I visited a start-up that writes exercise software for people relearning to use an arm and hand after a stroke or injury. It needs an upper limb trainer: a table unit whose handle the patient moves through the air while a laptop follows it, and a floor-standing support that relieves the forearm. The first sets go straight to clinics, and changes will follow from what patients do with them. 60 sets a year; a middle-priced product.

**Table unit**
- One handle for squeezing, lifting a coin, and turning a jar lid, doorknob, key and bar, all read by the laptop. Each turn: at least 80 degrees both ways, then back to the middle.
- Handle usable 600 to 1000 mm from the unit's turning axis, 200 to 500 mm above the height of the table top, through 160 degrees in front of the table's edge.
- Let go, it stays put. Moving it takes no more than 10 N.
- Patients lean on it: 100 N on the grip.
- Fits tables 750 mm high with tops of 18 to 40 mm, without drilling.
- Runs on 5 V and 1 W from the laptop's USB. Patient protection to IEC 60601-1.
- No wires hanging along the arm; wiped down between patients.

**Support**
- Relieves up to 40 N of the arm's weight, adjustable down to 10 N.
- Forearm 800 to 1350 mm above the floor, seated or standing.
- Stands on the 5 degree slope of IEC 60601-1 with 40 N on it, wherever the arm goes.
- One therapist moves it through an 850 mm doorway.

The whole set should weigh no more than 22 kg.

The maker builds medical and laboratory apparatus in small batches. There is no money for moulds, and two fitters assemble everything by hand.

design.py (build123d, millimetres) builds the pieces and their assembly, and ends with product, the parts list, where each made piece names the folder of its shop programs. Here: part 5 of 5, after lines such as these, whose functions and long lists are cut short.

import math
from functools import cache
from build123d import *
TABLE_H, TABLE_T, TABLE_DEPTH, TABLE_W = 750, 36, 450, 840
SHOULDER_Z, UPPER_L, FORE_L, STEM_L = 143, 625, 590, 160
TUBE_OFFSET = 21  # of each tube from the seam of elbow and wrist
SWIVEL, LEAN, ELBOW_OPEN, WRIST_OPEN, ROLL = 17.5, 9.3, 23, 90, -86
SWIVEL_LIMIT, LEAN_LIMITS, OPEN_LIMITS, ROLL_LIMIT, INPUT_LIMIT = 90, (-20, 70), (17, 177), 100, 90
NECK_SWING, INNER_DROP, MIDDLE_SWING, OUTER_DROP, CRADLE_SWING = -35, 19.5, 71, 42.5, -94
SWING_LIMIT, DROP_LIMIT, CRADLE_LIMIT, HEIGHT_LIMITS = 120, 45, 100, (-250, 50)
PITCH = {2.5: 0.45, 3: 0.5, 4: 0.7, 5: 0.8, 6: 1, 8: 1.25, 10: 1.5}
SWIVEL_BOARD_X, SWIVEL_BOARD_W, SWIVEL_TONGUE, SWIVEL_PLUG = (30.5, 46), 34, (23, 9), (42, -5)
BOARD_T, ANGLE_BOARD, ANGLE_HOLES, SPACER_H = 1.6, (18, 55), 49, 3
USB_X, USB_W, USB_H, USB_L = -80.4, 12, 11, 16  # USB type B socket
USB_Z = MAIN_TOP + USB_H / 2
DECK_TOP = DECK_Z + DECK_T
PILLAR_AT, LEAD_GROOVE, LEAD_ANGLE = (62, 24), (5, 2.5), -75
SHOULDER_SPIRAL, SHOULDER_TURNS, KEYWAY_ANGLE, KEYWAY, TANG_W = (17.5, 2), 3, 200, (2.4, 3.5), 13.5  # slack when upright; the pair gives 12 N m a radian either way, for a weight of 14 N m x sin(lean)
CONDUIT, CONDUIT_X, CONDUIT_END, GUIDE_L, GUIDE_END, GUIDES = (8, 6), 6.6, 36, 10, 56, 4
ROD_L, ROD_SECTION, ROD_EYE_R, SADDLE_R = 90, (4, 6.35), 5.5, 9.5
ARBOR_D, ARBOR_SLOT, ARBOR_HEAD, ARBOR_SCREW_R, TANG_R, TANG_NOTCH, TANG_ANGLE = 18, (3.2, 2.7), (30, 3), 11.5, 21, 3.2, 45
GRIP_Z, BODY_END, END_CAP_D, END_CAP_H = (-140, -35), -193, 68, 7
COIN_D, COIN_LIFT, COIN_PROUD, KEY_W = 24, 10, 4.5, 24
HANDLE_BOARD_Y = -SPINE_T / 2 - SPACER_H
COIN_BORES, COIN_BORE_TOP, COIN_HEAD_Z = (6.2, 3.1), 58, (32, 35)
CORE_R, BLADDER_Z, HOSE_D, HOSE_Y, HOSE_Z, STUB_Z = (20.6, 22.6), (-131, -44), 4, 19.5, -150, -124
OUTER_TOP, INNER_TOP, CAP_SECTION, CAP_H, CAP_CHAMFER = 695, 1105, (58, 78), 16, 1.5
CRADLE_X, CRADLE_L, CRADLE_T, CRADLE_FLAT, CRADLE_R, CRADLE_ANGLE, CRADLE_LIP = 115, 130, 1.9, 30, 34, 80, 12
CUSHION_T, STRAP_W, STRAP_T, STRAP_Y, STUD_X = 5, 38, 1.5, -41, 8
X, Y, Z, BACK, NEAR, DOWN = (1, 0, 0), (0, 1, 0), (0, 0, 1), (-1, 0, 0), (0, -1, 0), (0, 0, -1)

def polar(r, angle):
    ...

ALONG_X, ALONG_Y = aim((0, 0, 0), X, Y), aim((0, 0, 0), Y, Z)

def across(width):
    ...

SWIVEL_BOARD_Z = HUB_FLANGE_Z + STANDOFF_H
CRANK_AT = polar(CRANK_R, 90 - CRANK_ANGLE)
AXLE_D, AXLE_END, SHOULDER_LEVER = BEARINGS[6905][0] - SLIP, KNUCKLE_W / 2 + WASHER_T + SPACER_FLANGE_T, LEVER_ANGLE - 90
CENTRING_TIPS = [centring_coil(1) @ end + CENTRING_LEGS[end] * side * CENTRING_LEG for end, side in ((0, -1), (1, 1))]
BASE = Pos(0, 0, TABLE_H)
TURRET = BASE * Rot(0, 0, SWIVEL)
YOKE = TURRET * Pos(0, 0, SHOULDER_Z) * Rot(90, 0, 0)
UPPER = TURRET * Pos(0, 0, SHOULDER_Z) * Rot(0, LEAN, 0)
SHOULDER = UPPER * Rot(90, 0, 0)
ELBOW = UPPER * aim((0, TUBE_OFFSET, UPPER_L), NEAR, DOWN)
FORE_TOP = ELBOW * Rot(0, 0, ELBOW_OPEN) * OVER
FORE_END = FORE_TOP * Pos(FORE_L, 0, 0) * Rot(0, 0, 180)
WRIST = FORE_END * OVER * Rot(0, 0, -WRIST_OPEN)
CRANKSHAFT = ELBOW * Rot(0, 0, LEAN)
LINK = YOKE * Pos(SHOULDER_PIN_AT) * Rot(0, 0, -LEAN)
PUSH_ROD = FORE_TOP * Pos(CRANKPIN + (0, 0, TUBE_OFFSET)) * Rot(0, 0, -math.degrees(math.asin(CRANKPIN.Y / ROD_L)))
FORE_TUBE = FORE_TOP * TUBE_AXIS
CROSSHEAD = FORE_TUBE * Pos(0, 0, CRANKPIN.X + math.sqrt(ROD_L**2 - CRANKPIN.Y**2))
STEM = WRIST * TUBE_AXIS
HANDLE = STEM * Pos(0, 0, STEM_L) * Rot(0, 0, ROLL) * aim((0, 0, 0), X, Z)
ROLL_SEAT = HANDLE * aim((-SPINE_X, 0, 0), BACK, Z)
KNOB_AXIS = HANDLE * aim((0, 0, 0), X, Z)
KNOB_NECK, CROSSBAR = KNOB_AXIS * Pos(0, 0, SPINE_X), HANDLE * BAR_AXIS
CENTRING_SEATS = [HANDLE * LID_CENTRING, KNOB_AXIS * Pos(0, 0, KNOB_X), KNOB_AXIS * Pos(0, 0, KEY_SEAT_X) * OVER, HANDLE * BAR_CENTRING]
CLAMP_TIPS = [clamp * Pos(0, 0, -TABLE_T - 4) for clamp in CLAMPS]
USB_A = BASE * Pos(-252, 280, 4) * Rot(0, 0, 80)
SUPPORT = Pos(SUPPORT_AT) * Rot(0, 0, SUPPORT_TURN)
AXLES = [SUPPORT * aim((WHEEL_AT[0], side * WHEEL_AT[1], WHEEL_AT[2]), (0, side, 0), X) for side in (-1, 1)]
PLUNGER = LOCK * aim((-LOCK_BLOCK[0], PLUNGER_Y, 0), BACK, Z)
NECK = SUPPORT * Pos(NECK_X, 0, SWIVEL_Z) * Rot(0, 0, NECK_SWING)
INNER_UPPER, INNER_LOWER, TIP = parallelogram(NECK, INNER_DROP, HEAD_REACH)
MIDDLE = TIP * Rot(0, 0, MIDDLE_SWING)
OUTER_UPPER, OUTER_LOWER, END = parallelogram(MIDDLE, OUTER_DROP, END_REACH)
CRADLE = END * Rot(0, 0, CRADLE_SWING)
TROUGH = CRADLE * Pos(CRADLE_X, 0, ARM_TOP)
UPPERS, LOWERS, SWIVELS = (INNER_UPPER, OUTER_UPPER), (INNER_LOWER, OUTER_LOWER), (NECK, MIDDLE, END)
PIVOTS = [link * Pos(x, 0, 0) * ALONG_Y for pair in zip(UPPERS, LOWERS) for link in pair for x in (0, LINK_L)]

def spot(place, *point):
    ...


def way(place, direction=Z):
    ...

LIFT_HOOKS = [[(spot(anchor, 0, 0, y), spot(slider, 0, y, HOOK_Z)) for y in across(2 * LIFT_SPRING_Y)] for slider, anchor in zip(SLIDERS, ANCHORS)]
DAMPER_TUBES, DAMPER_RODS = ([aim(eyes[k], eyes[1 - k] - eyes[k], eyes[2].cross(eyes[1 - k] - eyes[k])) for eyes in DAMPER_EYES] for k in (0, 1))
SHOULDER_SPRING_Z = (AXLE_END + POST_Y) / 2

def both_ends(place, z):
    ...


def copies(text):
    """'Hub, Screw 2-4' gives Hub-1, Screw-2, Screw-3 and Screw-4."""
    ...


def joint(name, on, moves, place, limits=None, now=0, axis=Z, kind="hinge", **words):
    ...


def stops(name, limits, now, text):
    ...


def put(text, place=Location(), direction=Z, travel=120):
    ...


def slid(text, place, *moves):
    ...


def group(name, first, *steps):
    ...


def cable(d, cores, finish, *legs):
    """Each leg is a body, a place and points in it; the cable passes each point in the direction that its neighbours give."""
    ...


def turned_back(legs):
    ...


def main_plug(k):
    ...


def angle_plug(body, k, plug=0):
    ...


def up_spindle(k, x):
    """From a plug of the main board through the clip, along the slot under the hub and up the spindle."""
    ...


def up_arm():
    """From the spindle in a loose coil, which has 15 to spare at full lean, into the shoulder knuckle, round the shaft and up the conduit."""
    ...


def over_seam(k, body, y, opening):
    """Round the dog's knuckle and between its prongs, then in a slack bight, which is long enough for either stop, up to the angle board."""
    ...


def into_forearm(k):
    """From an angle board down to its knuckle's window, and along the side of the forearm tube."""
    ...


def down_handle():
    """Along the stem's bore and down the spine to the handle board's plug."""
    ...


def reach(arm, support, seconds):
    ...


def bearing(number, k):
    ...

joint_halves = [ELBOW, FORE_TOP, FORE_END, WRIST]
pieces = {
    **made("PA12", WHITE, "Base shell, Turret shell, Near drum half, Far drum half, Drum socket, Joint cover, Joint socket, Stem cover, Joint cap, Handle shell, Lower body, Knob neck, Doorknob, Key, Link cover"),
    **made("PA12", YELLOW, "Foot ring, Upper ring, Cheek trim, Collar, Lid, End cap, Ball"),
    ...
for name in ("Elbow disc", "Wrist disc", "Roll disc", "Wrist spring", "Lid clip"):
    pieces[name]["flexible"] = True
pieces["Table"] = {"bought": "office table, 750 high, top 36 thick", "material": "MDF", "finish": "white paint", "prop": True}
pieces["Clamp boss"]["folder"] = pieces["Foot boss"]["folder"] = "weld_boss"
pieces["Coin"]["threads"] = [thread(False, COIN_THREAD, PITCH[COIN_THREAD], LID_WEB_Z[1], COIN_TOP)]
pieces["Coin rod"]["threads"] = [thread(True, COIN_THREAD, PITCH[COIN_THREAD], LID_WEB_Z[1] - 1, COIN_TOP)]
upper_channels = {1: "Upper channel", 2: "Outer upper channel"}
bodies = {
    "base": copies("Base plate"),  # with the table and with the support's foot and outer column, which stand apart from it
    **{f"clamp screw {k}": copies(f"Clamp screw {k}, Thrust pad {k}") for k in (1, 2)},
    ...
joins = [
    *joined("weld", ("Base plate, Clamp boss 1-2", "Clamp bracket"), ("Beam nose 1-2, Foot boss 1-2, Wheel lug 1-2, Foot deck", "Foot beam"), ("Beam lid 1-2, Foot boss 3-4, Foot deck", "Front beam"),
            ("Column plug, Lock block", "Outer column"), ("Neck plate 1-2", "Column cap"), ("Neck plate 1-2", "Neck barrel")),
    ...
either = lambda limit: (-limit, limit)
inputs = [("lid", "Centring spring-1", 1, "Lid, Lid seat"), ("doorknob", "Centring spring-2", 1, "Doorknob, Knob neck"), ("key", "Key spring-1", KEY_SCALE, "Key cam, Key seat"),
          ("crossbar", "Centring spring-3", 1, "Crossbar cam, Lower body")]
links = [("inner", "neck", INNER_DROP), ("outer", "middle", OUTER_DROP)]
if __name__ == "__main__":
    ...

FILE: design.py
    joints = [
        joint("swivel", "base", "turret", TURRET, either(SWIVEL_LIMIT), SWIVEL),
        joint("shoulder", "turret", "upper arm", YOKE, LEAN_LIMITS, LEAN, DOWN, after={"elbow": 0}, holds_by=copies("Shoulder washer 1, Shoulder knuckle")),
        joint("elbow", "upper arm", "forearm", ELBOW, OPEN_LIMITS, ELBOW_OPEN, after={"neck": 90}, holds_by=copies("Friction ring 1, Fore knuckle")),
        joint("balance link", "turret", "balance link", LINK),
        joint("crankshaft", "upper arm", "crankshaft", CRANKSHAFT),
        joint("push rod", "crankshaft", "push rod", PUSH_ROD),
        joint("crosshead", "forearm", "crosshead", CROSSHEAD, kind="slide"),
        joint("wrist", "forearm", "stem", WRIST, OPEN_LIMITS, WRIST_OPEN, DOWN, holds_by=copies("Friction ring 2, Bearing knuckle")),
        joint("roll", "stem", "handle", STEM, either(ROLL_LIMIT), ROLL, holds_by=copies("Roll washer, Roll housing")),
        *(joint(name, "handle", name, seat, either(INPUT_LIMIT)) for (name, *_), seat in zip(inputs, CENTRING_SEATS)),
        joint("coin", "lid", "coin", HANDLE, (0, COIN_LIFT), kind="slide"),
        *(joint(f"clamp {k}", "base", f"clamp screw {k}", tip, ((TABLE_T - 50) * 360 / PITCH[10], 0), kind="screw", pitch=PITCH[10]) for k, tip in enumerate(CLAMP_TIPS, 1)),  # without this table they run on to a top of 15
        joint("right wheel", "base", "right wheel", AXLES[0]),
        joint("left wheel", "base", "left wheel", AXLES[1]),
        joint("lock", "base", "lock pin", PLUNGER, (0, 6), kind="slide"),
        joint("height", "base", "inner column", SUPPORT * Pos(0, 0, OUTER_TOP), HEIGHT_LIMITS, kind="slide", after={"lock": 6}, holds_by=copies("Plunger pin, Inner column")),
        joint("neck", "inner column", "neck", NECK, either(SWING_LIMIT), NECK_SWING, holds_by=copies("Brake screw, Neck barrel")),
        joint("middle", "inner tip", "middle", MIDDLE, either(SWING_LIMIT), MIDDLE_SWING, holds_by=copies("Wing screw, Tip head")),
        joint("cradle", "outer tip", "cradle", CRADLE, either(CRADLE_LIMIT), CRADLE_SWING)]
    closings = [("balance link", "crankshaft", LINK * Pos(0, UPPER_L, 0)), ("push rod", "crosshead", PUSH_ROD * Pos(ROD_L, 0, 0))]
    for k, (side, root, drop) in enumerate(links):  # a link floats where the weight of the patient's arm balances its springs
        joints += [joint(f"{side} lift", root, f"{side} upper", PIVOTS[4 * k], either(DROP_LIMIT), drop, holds_by="load"), joint(f"{side} strut", root, f"{side} lower", PIVOTS[4 * k + 2]),
                   joint(f"{side} tip", f"{side} upper", f"{side} tip", PIVOTS[4 * k + 1]), joint(f"{side} damper", f"{side} lower", f"{side} damper", DAMPER_TUBES[k], axis=Y),
                   joint(f"{side} damper rod", f"{side} damper", f"{side} damper rod", DAMPER_TUBES[k], kind="slide")]
        closings += [(f"{side} lower", f"{side} tip", PIVOTS[4 * k + 3]), (f"{side} damper rod", root, DAMPER_RODS[k] * ALONG_Y)]

    def held_aside(*move):
        """The link's eyes stand off the tube's axis, so it is pushed over while something passes them."""
        return {copy: way(UPPER, move) for copy in bodies["balance link"]}

    def pack_steps(k, name, place):
        return [put(text, place) for text in (f"{name} pack ring", f"{name} disc 2", f"{name} disc 1", f"Friction nut {k}")]

    def swivel_steps(k, place, lower_from=Z):
        return [put(bearing(6000, 2 * k), place, lower_from), put(f"Swivel spacer {k}", place), put(bearing(6000, 2 * k - 1), place), put(f"Thrust ring {2 * k - 1}", place), put(f"Thrust ring {2 * k}", place, DOWN)]

    def bush_steps(place, first):
        return [put(f"Link bush {first}, Link bush {first + 4}", place, Y), put(f"Link bush {first + 1}, Link bush {first + 5}", place, NEAR)]

    def pin_steps(link, *numbers):
        return [put(", ".join(f"Link pin {n}" for n in numbers), link, Y),
                *(put(", ".join(f"{name} {2 * n - odd}" for n in numbers), link, side) for odd, side in ((1, Y), (0, NEAR)) for name in ("Pin washer", "Pin screw"))]

    def link_steps(k, spring, root, tip):
        upper, lower, n = UPPERS[k - 1], LOWERS[k - 1], 4 * k
        return [group(f"slider {k}", f"Slider {k}", put(f"Draw screw {k}", upper, BACK), put(f"Abutment {k}", upper, DOWN), put(f"Hook pin {k}", upper, Y), put(f"Bumper {2 * k - 1}-{2 * k}", upper, DOWN),
                      put(f"{spring} 1", upper, NEAR), put(f"{spring} 2", upper, Y)),
                group(f"upper member {k}", upper_channels[k], put(f"@slider {k}", upper, DOWN), put(f"Abutment screw {2 * k - 1}", upper, NEAR), put(f"Abutment screw {2 * k}", upper, Y),
                      put(f"Slider pin {k}", upper, Y), put(f"Link cover {k}", upper), put(f"Cover knob {k}", upper)),
                group(f"damper {k}", f"Damper lug {k}", put(f"Damper tube {k}, Damper rod {k}", upper), put(f"Lug pin {k}", upper, Y)),
                group(f"link {k}", root, *bush_steps(upper, 8 * k - 7), put(f"@damper {k}", upper, X), put(f"Damper pin {k}", upper, Y), put(f"@upper member {k}", upper), put(tip, upper, X),
                      put(f"Lower channel {k}", lower, DOWN), *pin_steps(upper, *range(n - 3, n + 1)), put(f"Lug screw {2 * k - 1}-{2 * k}", lower, DOWN), put(f"Anchor pin {k}", upper, Y))]

    order = [
        {"put": copies("Base plate")}, put("Clamp bracket", direction=DOWN), put("Clamp boss 1-2", direction=DOWN), put("Edge pad", direction=BACK), put("Foot ring"), put("Main board spacer 1-4"),
        group("main board", "Main board", put("USB socket")), put("@main board"), put("Main board screw 1-4"), put("Lead clip"), put("Clip screw"),
        group("base shell", "Base shell", put("Shell insert 1-4", direction=DOWN), put("Upper ring")), slid("@base shell", BASE, (0, 0, 150)), put("Shell screw 1-4", direction=DOWN, travel=25),
        group("spacer", "Spindle spacer", put("Swivel magnet")),
        group("collar", "Collar", put("Collar insert 1", UPPER, BACK), put("Collar insert 2", UPPER, NEAR)),
        group("tube", "Upper tube", put("Drum socket", UPPER, DOWN), put("@collar", UPPER, travel=450), put("Collar screw 1", UPPER, BACK), put("Collar screw 2", UPPER, NEAR), put("Joint socket 1", UPPER)),
        group("conduit", "Conduit", put("Link guide 2", UPPER, DOWN, 250), put("Link guide 1", UPPER, DOWN), put("Link guide 3", UPPER, Z, 250), put("Link guide 4", UPPER)),
        group("knuckle", "Shoulder knuckle", put(bearing(6905, 1), YOKE), put(bearing(6905, 2), YOKE, DOWN), put("Crank rod", YOKE)),
        group("tie", "Tie rod", put("Buffer", YOKE)),
        group("upper knuckle", "Upper knuckle", put("Lead grommet 1", ELBOW, Y), put("Tube pin 1", ELBOW), put(bearing(6905, 3), ELBOW, DOWN), put(bearing(6905, 4), ELBOW)),
        group("elbow", "Fore knuckle", *(put(text, FORE_TOP) for text in ("Tube pin 2", bearing(6905, 5), "Crankshaft", bearing(6905, 6), "Joint magnet 2", "Angle board 2", "Sensor screw 1-2")),
              put("Lead grommet 2", FORE_TOP, Y), put("Friction ring 1", ELBOW), put("@upper knuckle", ELBOW)),
        group("yoke", "Balance link", put("Eye bush 1-2", YOKE), put("@conduit", UPPER, X), {**put("@tube", UPPER, travel=650), "aside": held_aside(3.3, 0, 0)},
              {**put("@knuckle", UPPER, DOWN), "aside": held_aside(3.3, 0, 0)}, put("Knuckle pin", YOKE), {**put("Shoulder shaft", YOKE), "aside": held_aside(4.2, 0, 16.2)},
              {**put("@elbow", UPPER), "aside": held_aside(2.2, 0, 0)}, put("Elbow pin", ELBOW), put("@tie", YOKE),
              *(put(text, side) for k, (name, side) in enumerate(zip(("Near", "Far"), both_ends(YOKE, 0)), 1)
                for text in (f"{name} drum half", f"Drum screw {2 * k - 1}-{2 * k}", f"Shoulder washer {k}", f"Shoulder spacer {k}", f"Shoulder spring {k}")),
              put("Far post", YOKE, DOWN), put("Shoulder pin", YOKE, DOWN), put("Shaft screw 1-2", YOKE, DOWN), put("Tie screw 2", YOKE, DOWN),
              *(put(text, YOKE) for text in ("Wave spring", "Near post", "Tie screw 1", "Magnet arm", "Magnet arm screw", "Joint magnet 1", "Sensor spacer 1-2", "Angle board 1", "Long sensor screw 1-2"))),
        group("turret", "Hub", put(bearing(6005, 2), direction=DOWN), put("Spindle"), put("@spacer", direction=DOWN), put(bearing(6005, 1), direction=DOWN), put("Spindle nut", direction=DOWN),
              put("Hub ring", direction=DOWN), put("Standoff 1-2"), put("Swivel board", direction=X), put("Standoff screw 1-2"), put("Stop plate", TURRET, BACK), put("Yoke deck"),
              put("Deck screw 1-2, Stop screw 1-2"), put("@yoke"), put("Post screw 1-4", direction=DOWN)),
        put("@turret", travel=150), put("Hub screw 1-4", direction=DOWN, travel=25), slid("Table pad", BASE, (0, 0, -10), (-150, 0, 0)), put("Clamp screw 1-2", direction=DOWN),
        slid("Thrust pad 1-2", BASE, (0, 0, 8), (-150, 0, 0)), put("USB-B plug", direction=BACK), put("Table", direction=BACK, travel=200), put("USB-A plug"),
        group("turret shell", "Turret shell", put("Cheek trim 1", YOKE, DOWN, 40), put("Cheek trim 2", YOKE, Z, 40)),
        slid("@turret shell", TURRET, (0, 0, 60), way(Rot(0, LEAN, 0)) * 300, (12, TUBE_OFFSET, 0), way(Rot(0, LEAN, 0)) * 350), put("Turret screw 1-2"),
        *pack_steps(1, "Elbow", ELBOW),
        group("plunger", "Push rod", put("Crosshead", FORE_TUBE), put("Crosshead pin", FORE_TUBE, NEAR), put("Elbow spring tube, Elbow spring rod", FORE_TUBE), put("Plug screw", FORE_TUBE)),
        slid("@plunger", FORE_TOP, (3, -0.6, 0), (3, -2, 0), (1.5, -1.6, 0), (60, 0, 0)), put("Joint socket 2", FORE_TUBE, travel=200),
        group("forearm", "Forearm tube", put("Spring plug", FORE_TUBE, DOWN, 250)), put("@forearm", FORE_TUBE, travel=240),
        group("bearing side", "Bearing knuckle", put("Lead grommet 3", FORE_END, Y), *(put(text, FORE_END) for text in ("Tube pin 3", bearing(6901, 1), "Joint spacer", bearing(6901, 2)))),
        group("wrist", "Shaft knuckle", put("Lead grommet 4", WRIST, Y), put("Tube pin 4", WRIST), put("Joint shaft", WRIST), *(put(text, FORE_END) for text in ("Friction ring 2", "Wrist spring", "@bearing side")), *pack_steps(2, "Wrist", FORE_END),
              put("Arbor screw 1-2", WRIST), *(put(text, FORE_END) for text in ("Joint magnet 3", "Angle board 3", "Sensor screw 3-4")), put("Joint socket 3", FORE_END, X), put("Stem cover", STEM)),
        put("@wrist", FORE_TUBE, travel=60),
        group("stem", "Stem", put("Roll shaft", STEM, DOWN), put("Roll washer", STEM)),
        group("roll", "Roll housing", put(bearing(6801, 2), STEM), put("Roll spacer", STEM), put(bearing(6801, 1), STEM), put("@stem", ROLL_SEAT), put("Inner roll washer", STEM),
              *pack_steps(3, "Roll", STEM), put("Ring magnet 1", STEM)),
        group("knob", "Knob neck", put("Input bush 3", KNOB_AXIS), put("Input bush 4", KNOB_AXIS, DOWN), put("Knob shaft", KNOB_AXIS, DOWN), put("Ring magnet 3", KNOB_AXIS, DOWN)),
        group("key seat", "Key seat", *(put(text, CENTRING_SEATS[2]) for text in ("Key spring", "Key cam", "Key magnet"))),
        group("lid seat", "Lid seat", put("Input bush 1", HANDLE), put("Input bush 2", HANDLE, DOWN), put("Lid shaft", HANDLE, DOWN), put("Ring magnet 2", HANDLE, DOWN), put("Coin spring", HANDLE, DOWN),
              put("Coin rod", HANDLE, DOWN), put("Coin magnet", HANDLE, DOWN)),
        *(group(f"shell {k}", f"Handle shell {k}", put(f"Handle insert {k}", HANDLE)) for k in (1, 2)),
        group("grip", "Grip core", put("Grip bladder", HANDLE, DOWN), put("Grip sleeve", HANDLE, DOWN)),
        group("lower body", "Lower body", put("Input bush 5", CROSSBAR), put("Input bush 6", CROSSBAR, DOWN)),
        group("handle", "Spine", put("Board spacer 1-4", HANDLE, NEAR), put("Handle board", HANDLE, NEAR), put("Board screw 1-4", HANDLE, NEAR), put("@roll", ROLL_SEAT), put("Flange screw 1-2", ROLL_SEAT),
              put("@knob", KNOB_AXIS), put("Flange screw 3-4", KNOB_AXIS), put("@key seat", HANDLE, Y), put("Key shaft", KNOB_AXIS), put("@lid seat", HANDLE), put("Seat screw 1-2", HANDLE),
              put("@shell 1", HANDLE, Y), put("@shell 2", HANDLE, NEAR), put("Handle screw 1-2", HANDLE), put("Centring spring 1", HANDLE), put("Lid", HANDLE), put("Lid clip", HANDLE), put("Coin", HANDLE),
              put("Centring spring 2", KNOB_AXIS), put("Doorknob", KNOB_AXIS), put("Key", KNOB_AXIS),
              put("@grip", HANDLE, DOWN, 150), put("@lower body", HANDLE, DOWN), put("Body screw 1-2", HANDLE, DOWN),
              slid("Centring spring 3", CROSSBAR, (0, 0, 8), (60, 0, 0)), slid("Crossbar cam", CROSSBAR, (0, 0, 8), (60, 0, 0)), put("Crossbar magnet", HANDLE, DOWN), put("Crossbar shaft", CROSSBAR, travel=150),
              put("Cam screw", HANDLE, DOWN), put("End cap", HANDLE, DOWN),
              *(put(f"{name} {k}", end, direction) for k, end in enumerate(both_ends(CROSSBAR, 0), 1) for name, direction in (("Crossbar collar", Z), ("Crossbar set screw", X), ("Crossbar tube", Z), ("Ball", Z)))),
        put("@handle", STEM), *(put(f"{name} {k}", half, travel=60) for k, half in enumerate(joint_halves, 1) for name in ("Joint cover", "Joint cap")),

        *link_steps(1, "Inner lift spring", "Root head 1", "@tip head"), *link_steps(2, "Outer lift spring", "Root head 2", "@end block"),
        group("cradle", "Cradle", put("Cradle stud 1-2"), put("Cushion"), put("Strap", TROUGH, NEAR)),
        *(group(f"cup {k}", f"Bearing cup {k}", put(bearing(6000, k + 4), direction=side)) for k, side in ((1, DOWN), (2, Z))),

        group("cradle swivel", "Cradle bracket", slid("@cup 1", CRADLE, (0, 0, -8), (-80, 0, 0)), put("Cup screw 1-4"), slid("@cup 2", CRADLE, (0, 0, 8), (-80, 0, 0)), put("Cup screw 5-8", direction=DOWN),
              put("Cradle arm", CRADLE, X), put("Arm screw 1-2", CRADLE, X), put("Lock nut 1-2", CRADLE, BACK), put("Swivel spacer 3", CRADLE, BACK), put("Thrust ring 5"), put("Thrust ring 6", direction=DOWN)),
        group("lower plate", "End plate 2", put("Cradle stop pin")),
        group("outer column", "Outer column", put("Column plug", direction=DOWN), put("Lock block", SUPPORT, BACK)),
        group("inner column", "Inner column", put("Column glide", direction=DOWN)),
        group("column spring", "Column spring tube, Column spring rod", put("Column strut")),
        group("neck", "Column cap", put("Neck plate 1-2"), put("Neck barrel", SUPPORT, X), *swivel_steps(1, NECK)),
        group("support", "Foot deck", put("Foot beam, Front beam", direction=DOWN), put("Beam nose 1, Beam lid 1", SUPPORT, Y), put("Beam nose 2, Beam lid 2", SUPPORT, NEAR), put("Foot boss 1-4", direction=DOWN),
              put("Wheel lug 1-2", SUPPORT, BACK), put("Levelling foot 1-4", direction=DOWN), *(put(f"{name} {k}", axle) for k, axle in enumerate(AXLES, 1) for name in ("Wheel", "Wheel axle")),
              put("Rating plate"), put("@outer column"), put("Column screw 1-4", direction=DOWN), put("@column spring", travel=650), put("@inner column", travel=700), put("Column liner", travel=500), put("Column stop screw", PLUNGER), put("Plunger body, Plunger pin", PLUNGER),
              put("@neck"), put("Cap screw 1-2", PLUNGER), put("@link 1", NECK, X), put("Swivel spindle 1"), put("Spindle washer 1", direction=DOWN, travel=25), put("Swivel nut 1", direction=DOWN, travel=25),
              put("Brake screw", direction=DOWN, travel=25), put("@link 2", MIDDLE, X), put("Swivel spindle 2"), put("Spindle washer 2", direction=DOWN), put("Swivel nut 2", direction=DOWN), put("Wing screw"),
              put("End plate 1", END, X), put("End plate screw 1-2"), put("@cradle swivel", direction=DOWN), put("@lower plate", direction=DOWN), put("End plate screw 3-4", direction=DOWN),
              put("Cradle spindle"), put("Spindle washer 3", direction=DOWN), put("Swivel nut 3", direction=DOWN), put("@cradle"), put("Stud washer 1-2", direction=DOWN), put("Lock nut 3-4", direction=DOWN)),
        put("@support", direction=X, travel=400)]
    order[1:1] = [group("tip head", "Tip head", *bush_steps(TIP, 3), *swivel_steps(2, TIP, DOWN)), group("end block", "End block", *bush_steps(END, 11))]

    product = {
        "name": "Upper limb rehabilitation trainer with arm support",
        "yearly": 60,
        "pieces": pieces,
        "bodies": bodies,
        "joins": joins,
        "joints": joints,
        "stops": [*stops("swivel", either(SWIVEL_LIMIT), SWIVEL, "Stop plate, Hub"), *stops("shoulder", LEAN_LIMITS, LEAN, "Shoulder knuckle, Buffer"),
                  *stops("elbow", OPEN_LIMITS, ELBOW_OPEN, "Fore knuckle, Upper knuckle"), *stops("wrist", OPEN_LIMITS, WRIST_OPEN, "Bearing knuckle, Shaft knuckle"),
                  *stops("roll", either(ROLL_LIMIT), ROLL, "Stem, Roll housing"), *(stop for name, *_, pair in inputs for stop in stops(name, either(INPUT_LIMIT), 0, pair)),
                  *stops("coin", [0], 0, "Coin, Lid shaft"), *stops("coin", [COIN_LIFT], 0, "Coin rod, Lid shaft"), *stops("height", HEIGHT_LIMITS, 0, "Column stop screw, Inner column"),
                  *stops("neck", either(SWING_LIMIT), NECK_SWING, "Root head 1, Neck plate 1")[:1], *stops("neck", either(SWING_LIMIT), NECK_SWING, "Root head 1, Neck plate 2")[1:],
                  *stops("middle", either(SWING_LIMIT), MIDDLE_SWING, "Root head 2, Tip head"), *stops("cradle", either(CRADLE_LIMIT), CRADLE_SWING, "Cradle stop pin, Cradle bracket"),
                  *(stop for k, (side, _, drop) in enumerate(links, 1) for stop in stops(f"{side} lift", either(DROP_LIMIT), drop, f"Bumper {2 * k}, Lower channel {k}"))],
        "loops": [{"between": pair, "at": pin.position, "axis": way(pin)} for *pair, pin in closings],
        "springs": [*({"copy": f"Shoulder spring-{k}", "from": ["turret", spot(YOKE, *polar(AXLE_D / 2 - 1.5, KEYWAY_ANGLE), z)], "to": ["upper arm", spot(SHOULDER, *CRANK_AT, z)], "window": True}
                      for k, z in enumerate(across(-2 * SHOULDER_SPRING_Z), 1)),
                    *({"copy": f"{side.title()} lift spring-{k}", "from": [f"{side} lower", anchor], "to": [f"{side} upper", hook]}
                      for (side, _, _), pair in zip(links, LIFT_HOOKS) for k, (anchor, hook) in enumerate(pair, 1)),
                    *({"copy": spring, "from": ["handle", spot(seat, *CENTRING_TIPS[0] * size)], "to": [name, spot(seat, *CENTRING_TIPS[1] * size)], "window": True}
                      for (name, spring, size, _), seat in zip(inputs, CENTRING_SEATS)),
                    {"copy": "Wrist spring-1", "from": ["stem", spot(WRIST, ARBOR_D / 2 - 1, 0, 0)], "to": ["forearm", spot(FORE_END, *polar(TANG_R, TANG_ANGLE), 0)]},
                    {"copy": "Coin spring-1", "from": ["coin", spot(HANDLE, 0, 0, COIN_HEAD_Z[1])], "to": ["lid", spot(HANDLE, 0, 0, COIN_BORE_TOP)]}],
        # Rails: 5 V, 180 mA from the computer's USB port, through the main board's fuse to its isolated converter; from there 3.3 V, 110 mA for all sensors.
        # Swivel: its board, by a three-core lead to a timer input of the main board. Shoulder: an angle board, by a three-core lead to an analogue input.
        # Elbow, which reads the forearm's angle from plumb, and wrist: an angle board each, in a chain of three plugged leads from the main board to the handle board. Each lead is threaded with its plugs on, and can be renewed.
        # Roll, lid, coin, doorknob, key, crossbar and grip pressure: sensors on the handle board, which also reads the wrist and reports over one core of the chain. There is no motor, brake or stop button.
        "cables": [
            cable(4, 4, "#4f7fe0 plastic", ("base", BASE, (USB_X - 37, 0, USB_Z), (-130, 0, USB_Z - 1), (-160, 0, 11), (-198, 14, 2.5), (-220, 66, 2), (-242, 140, 2), (-260, 200, 2.5)), ("base", USB_A, (-46, 0, 0), (-34, 0, 0))),
            cable(1.8, 4, "black rubber", *up_spindle(0, -1.5), *up_arm(), *over_seam(0, "upper arm", CONDUIT_X, ELBOW_OPEN)),
            cable(1.2, 3, "black rubber", *into_forearm(0), *turned_back(into_forearm(1))),
            cable(1.8, 4, "black rubber", *turned_back(over_seam(1, "stem", 0, WRIST_OPEN)), *down_handle()),
            cable(1.2, 3, "grey rubber", *up_spindle(1, 2), ("turret", TURRET * Rot(0, 0, LEAD_ANGLE), (3, 0, 78), (4, 0, 88), (10, 0, DECK_TOP - 1.4), (16, 0, DECK_TOP - 1.4), (62, 0, DECK_TOP - 1.4), (68, 0, DECK_TOP - 1), (71, 0, 100)),
                  ("turret", YOKE, (4, -33, 73), (-12, -16, 73), (-19, 0, 72), (-17, 8.5, 71.2)), *turned_back([angle_plug("turret", 0)])),
            cable(1.2, 3, "grey rubber", ("base", BASE, *((SWIVEL_PLUG[0] + x, SWIVEL_PLUG[1], SWIVEL_BOARD_Z + BOARD_T + 1.5) for x in (2, 5)), (52, -12, 42), (48, -32, 28), (26, -48, 20), (4, -52, 17.5), (-18, -47, 17.5)),
                  *turned_back([main_plug(2)])),
            cable(HOSE_D, 0, "clear", ("handle", HANDLE, (0, HOSE_Y, STUB_Z), (0, HOSE_Y, HOSE_Z + 16), (0, HOSE_Y - 4, HOSE_Z + 4.5), (0, HOSE_Y - 16, HOSE_Z), (0, HANDLE_BOARD_Y + 5, HOSE_Z)))],
        "order": order,
        "show": [reach((-12, -8, 5, 27, 86), (-11, 24, 8, -10, -4), 1.1), {"move": {"lid": 85, "coin": COIN_LIFT, "doorknob": 85, "key": -85, "crossbar": 85}, "seconds": 0.8},
                 {"move": {"lid": 0, "coin": 0, "doorknob": 0, "key": 0, "crossbar": 0}, "seconds": 0.5}, reach((-59, -16, 11, 31, 130), (16, -7, 0, -11, -4), 1.2),
                 reach((-3, -27, 9, 38, 75), (-19, 16, 21, -41, -4), 1.2), reach((26, -19, 9, 27, 50), (0, -18, -14, 1, -4), 0.9), reach([0] * 5, [0] * 5, 0.9)],
        "stands": False,
        "mounted": ["Base plate-1"],  # only the arm is held, by its clamp; the support stands free on its own feet
        "drives": [],
        "tools": [{"on": "Grip sleeve-1", "at": spot(HANDLE, 0, 0, sum(GRIP_Z) / 2), "payload_kg": 0}, {"on": "Cushion-1", "at": spot(TROUGH, 0, 0, CRADLE_T + CUSHION_T), "payload_kg": 4}],
        "carries": [{"on": ["Cushion-1"], "newtons": 40}],
        "spec": {"grams": 22000, "volts": 5, "watts": 1, "loads": [{"on": "Grip sleeve-1", "newtons": 100}]}}
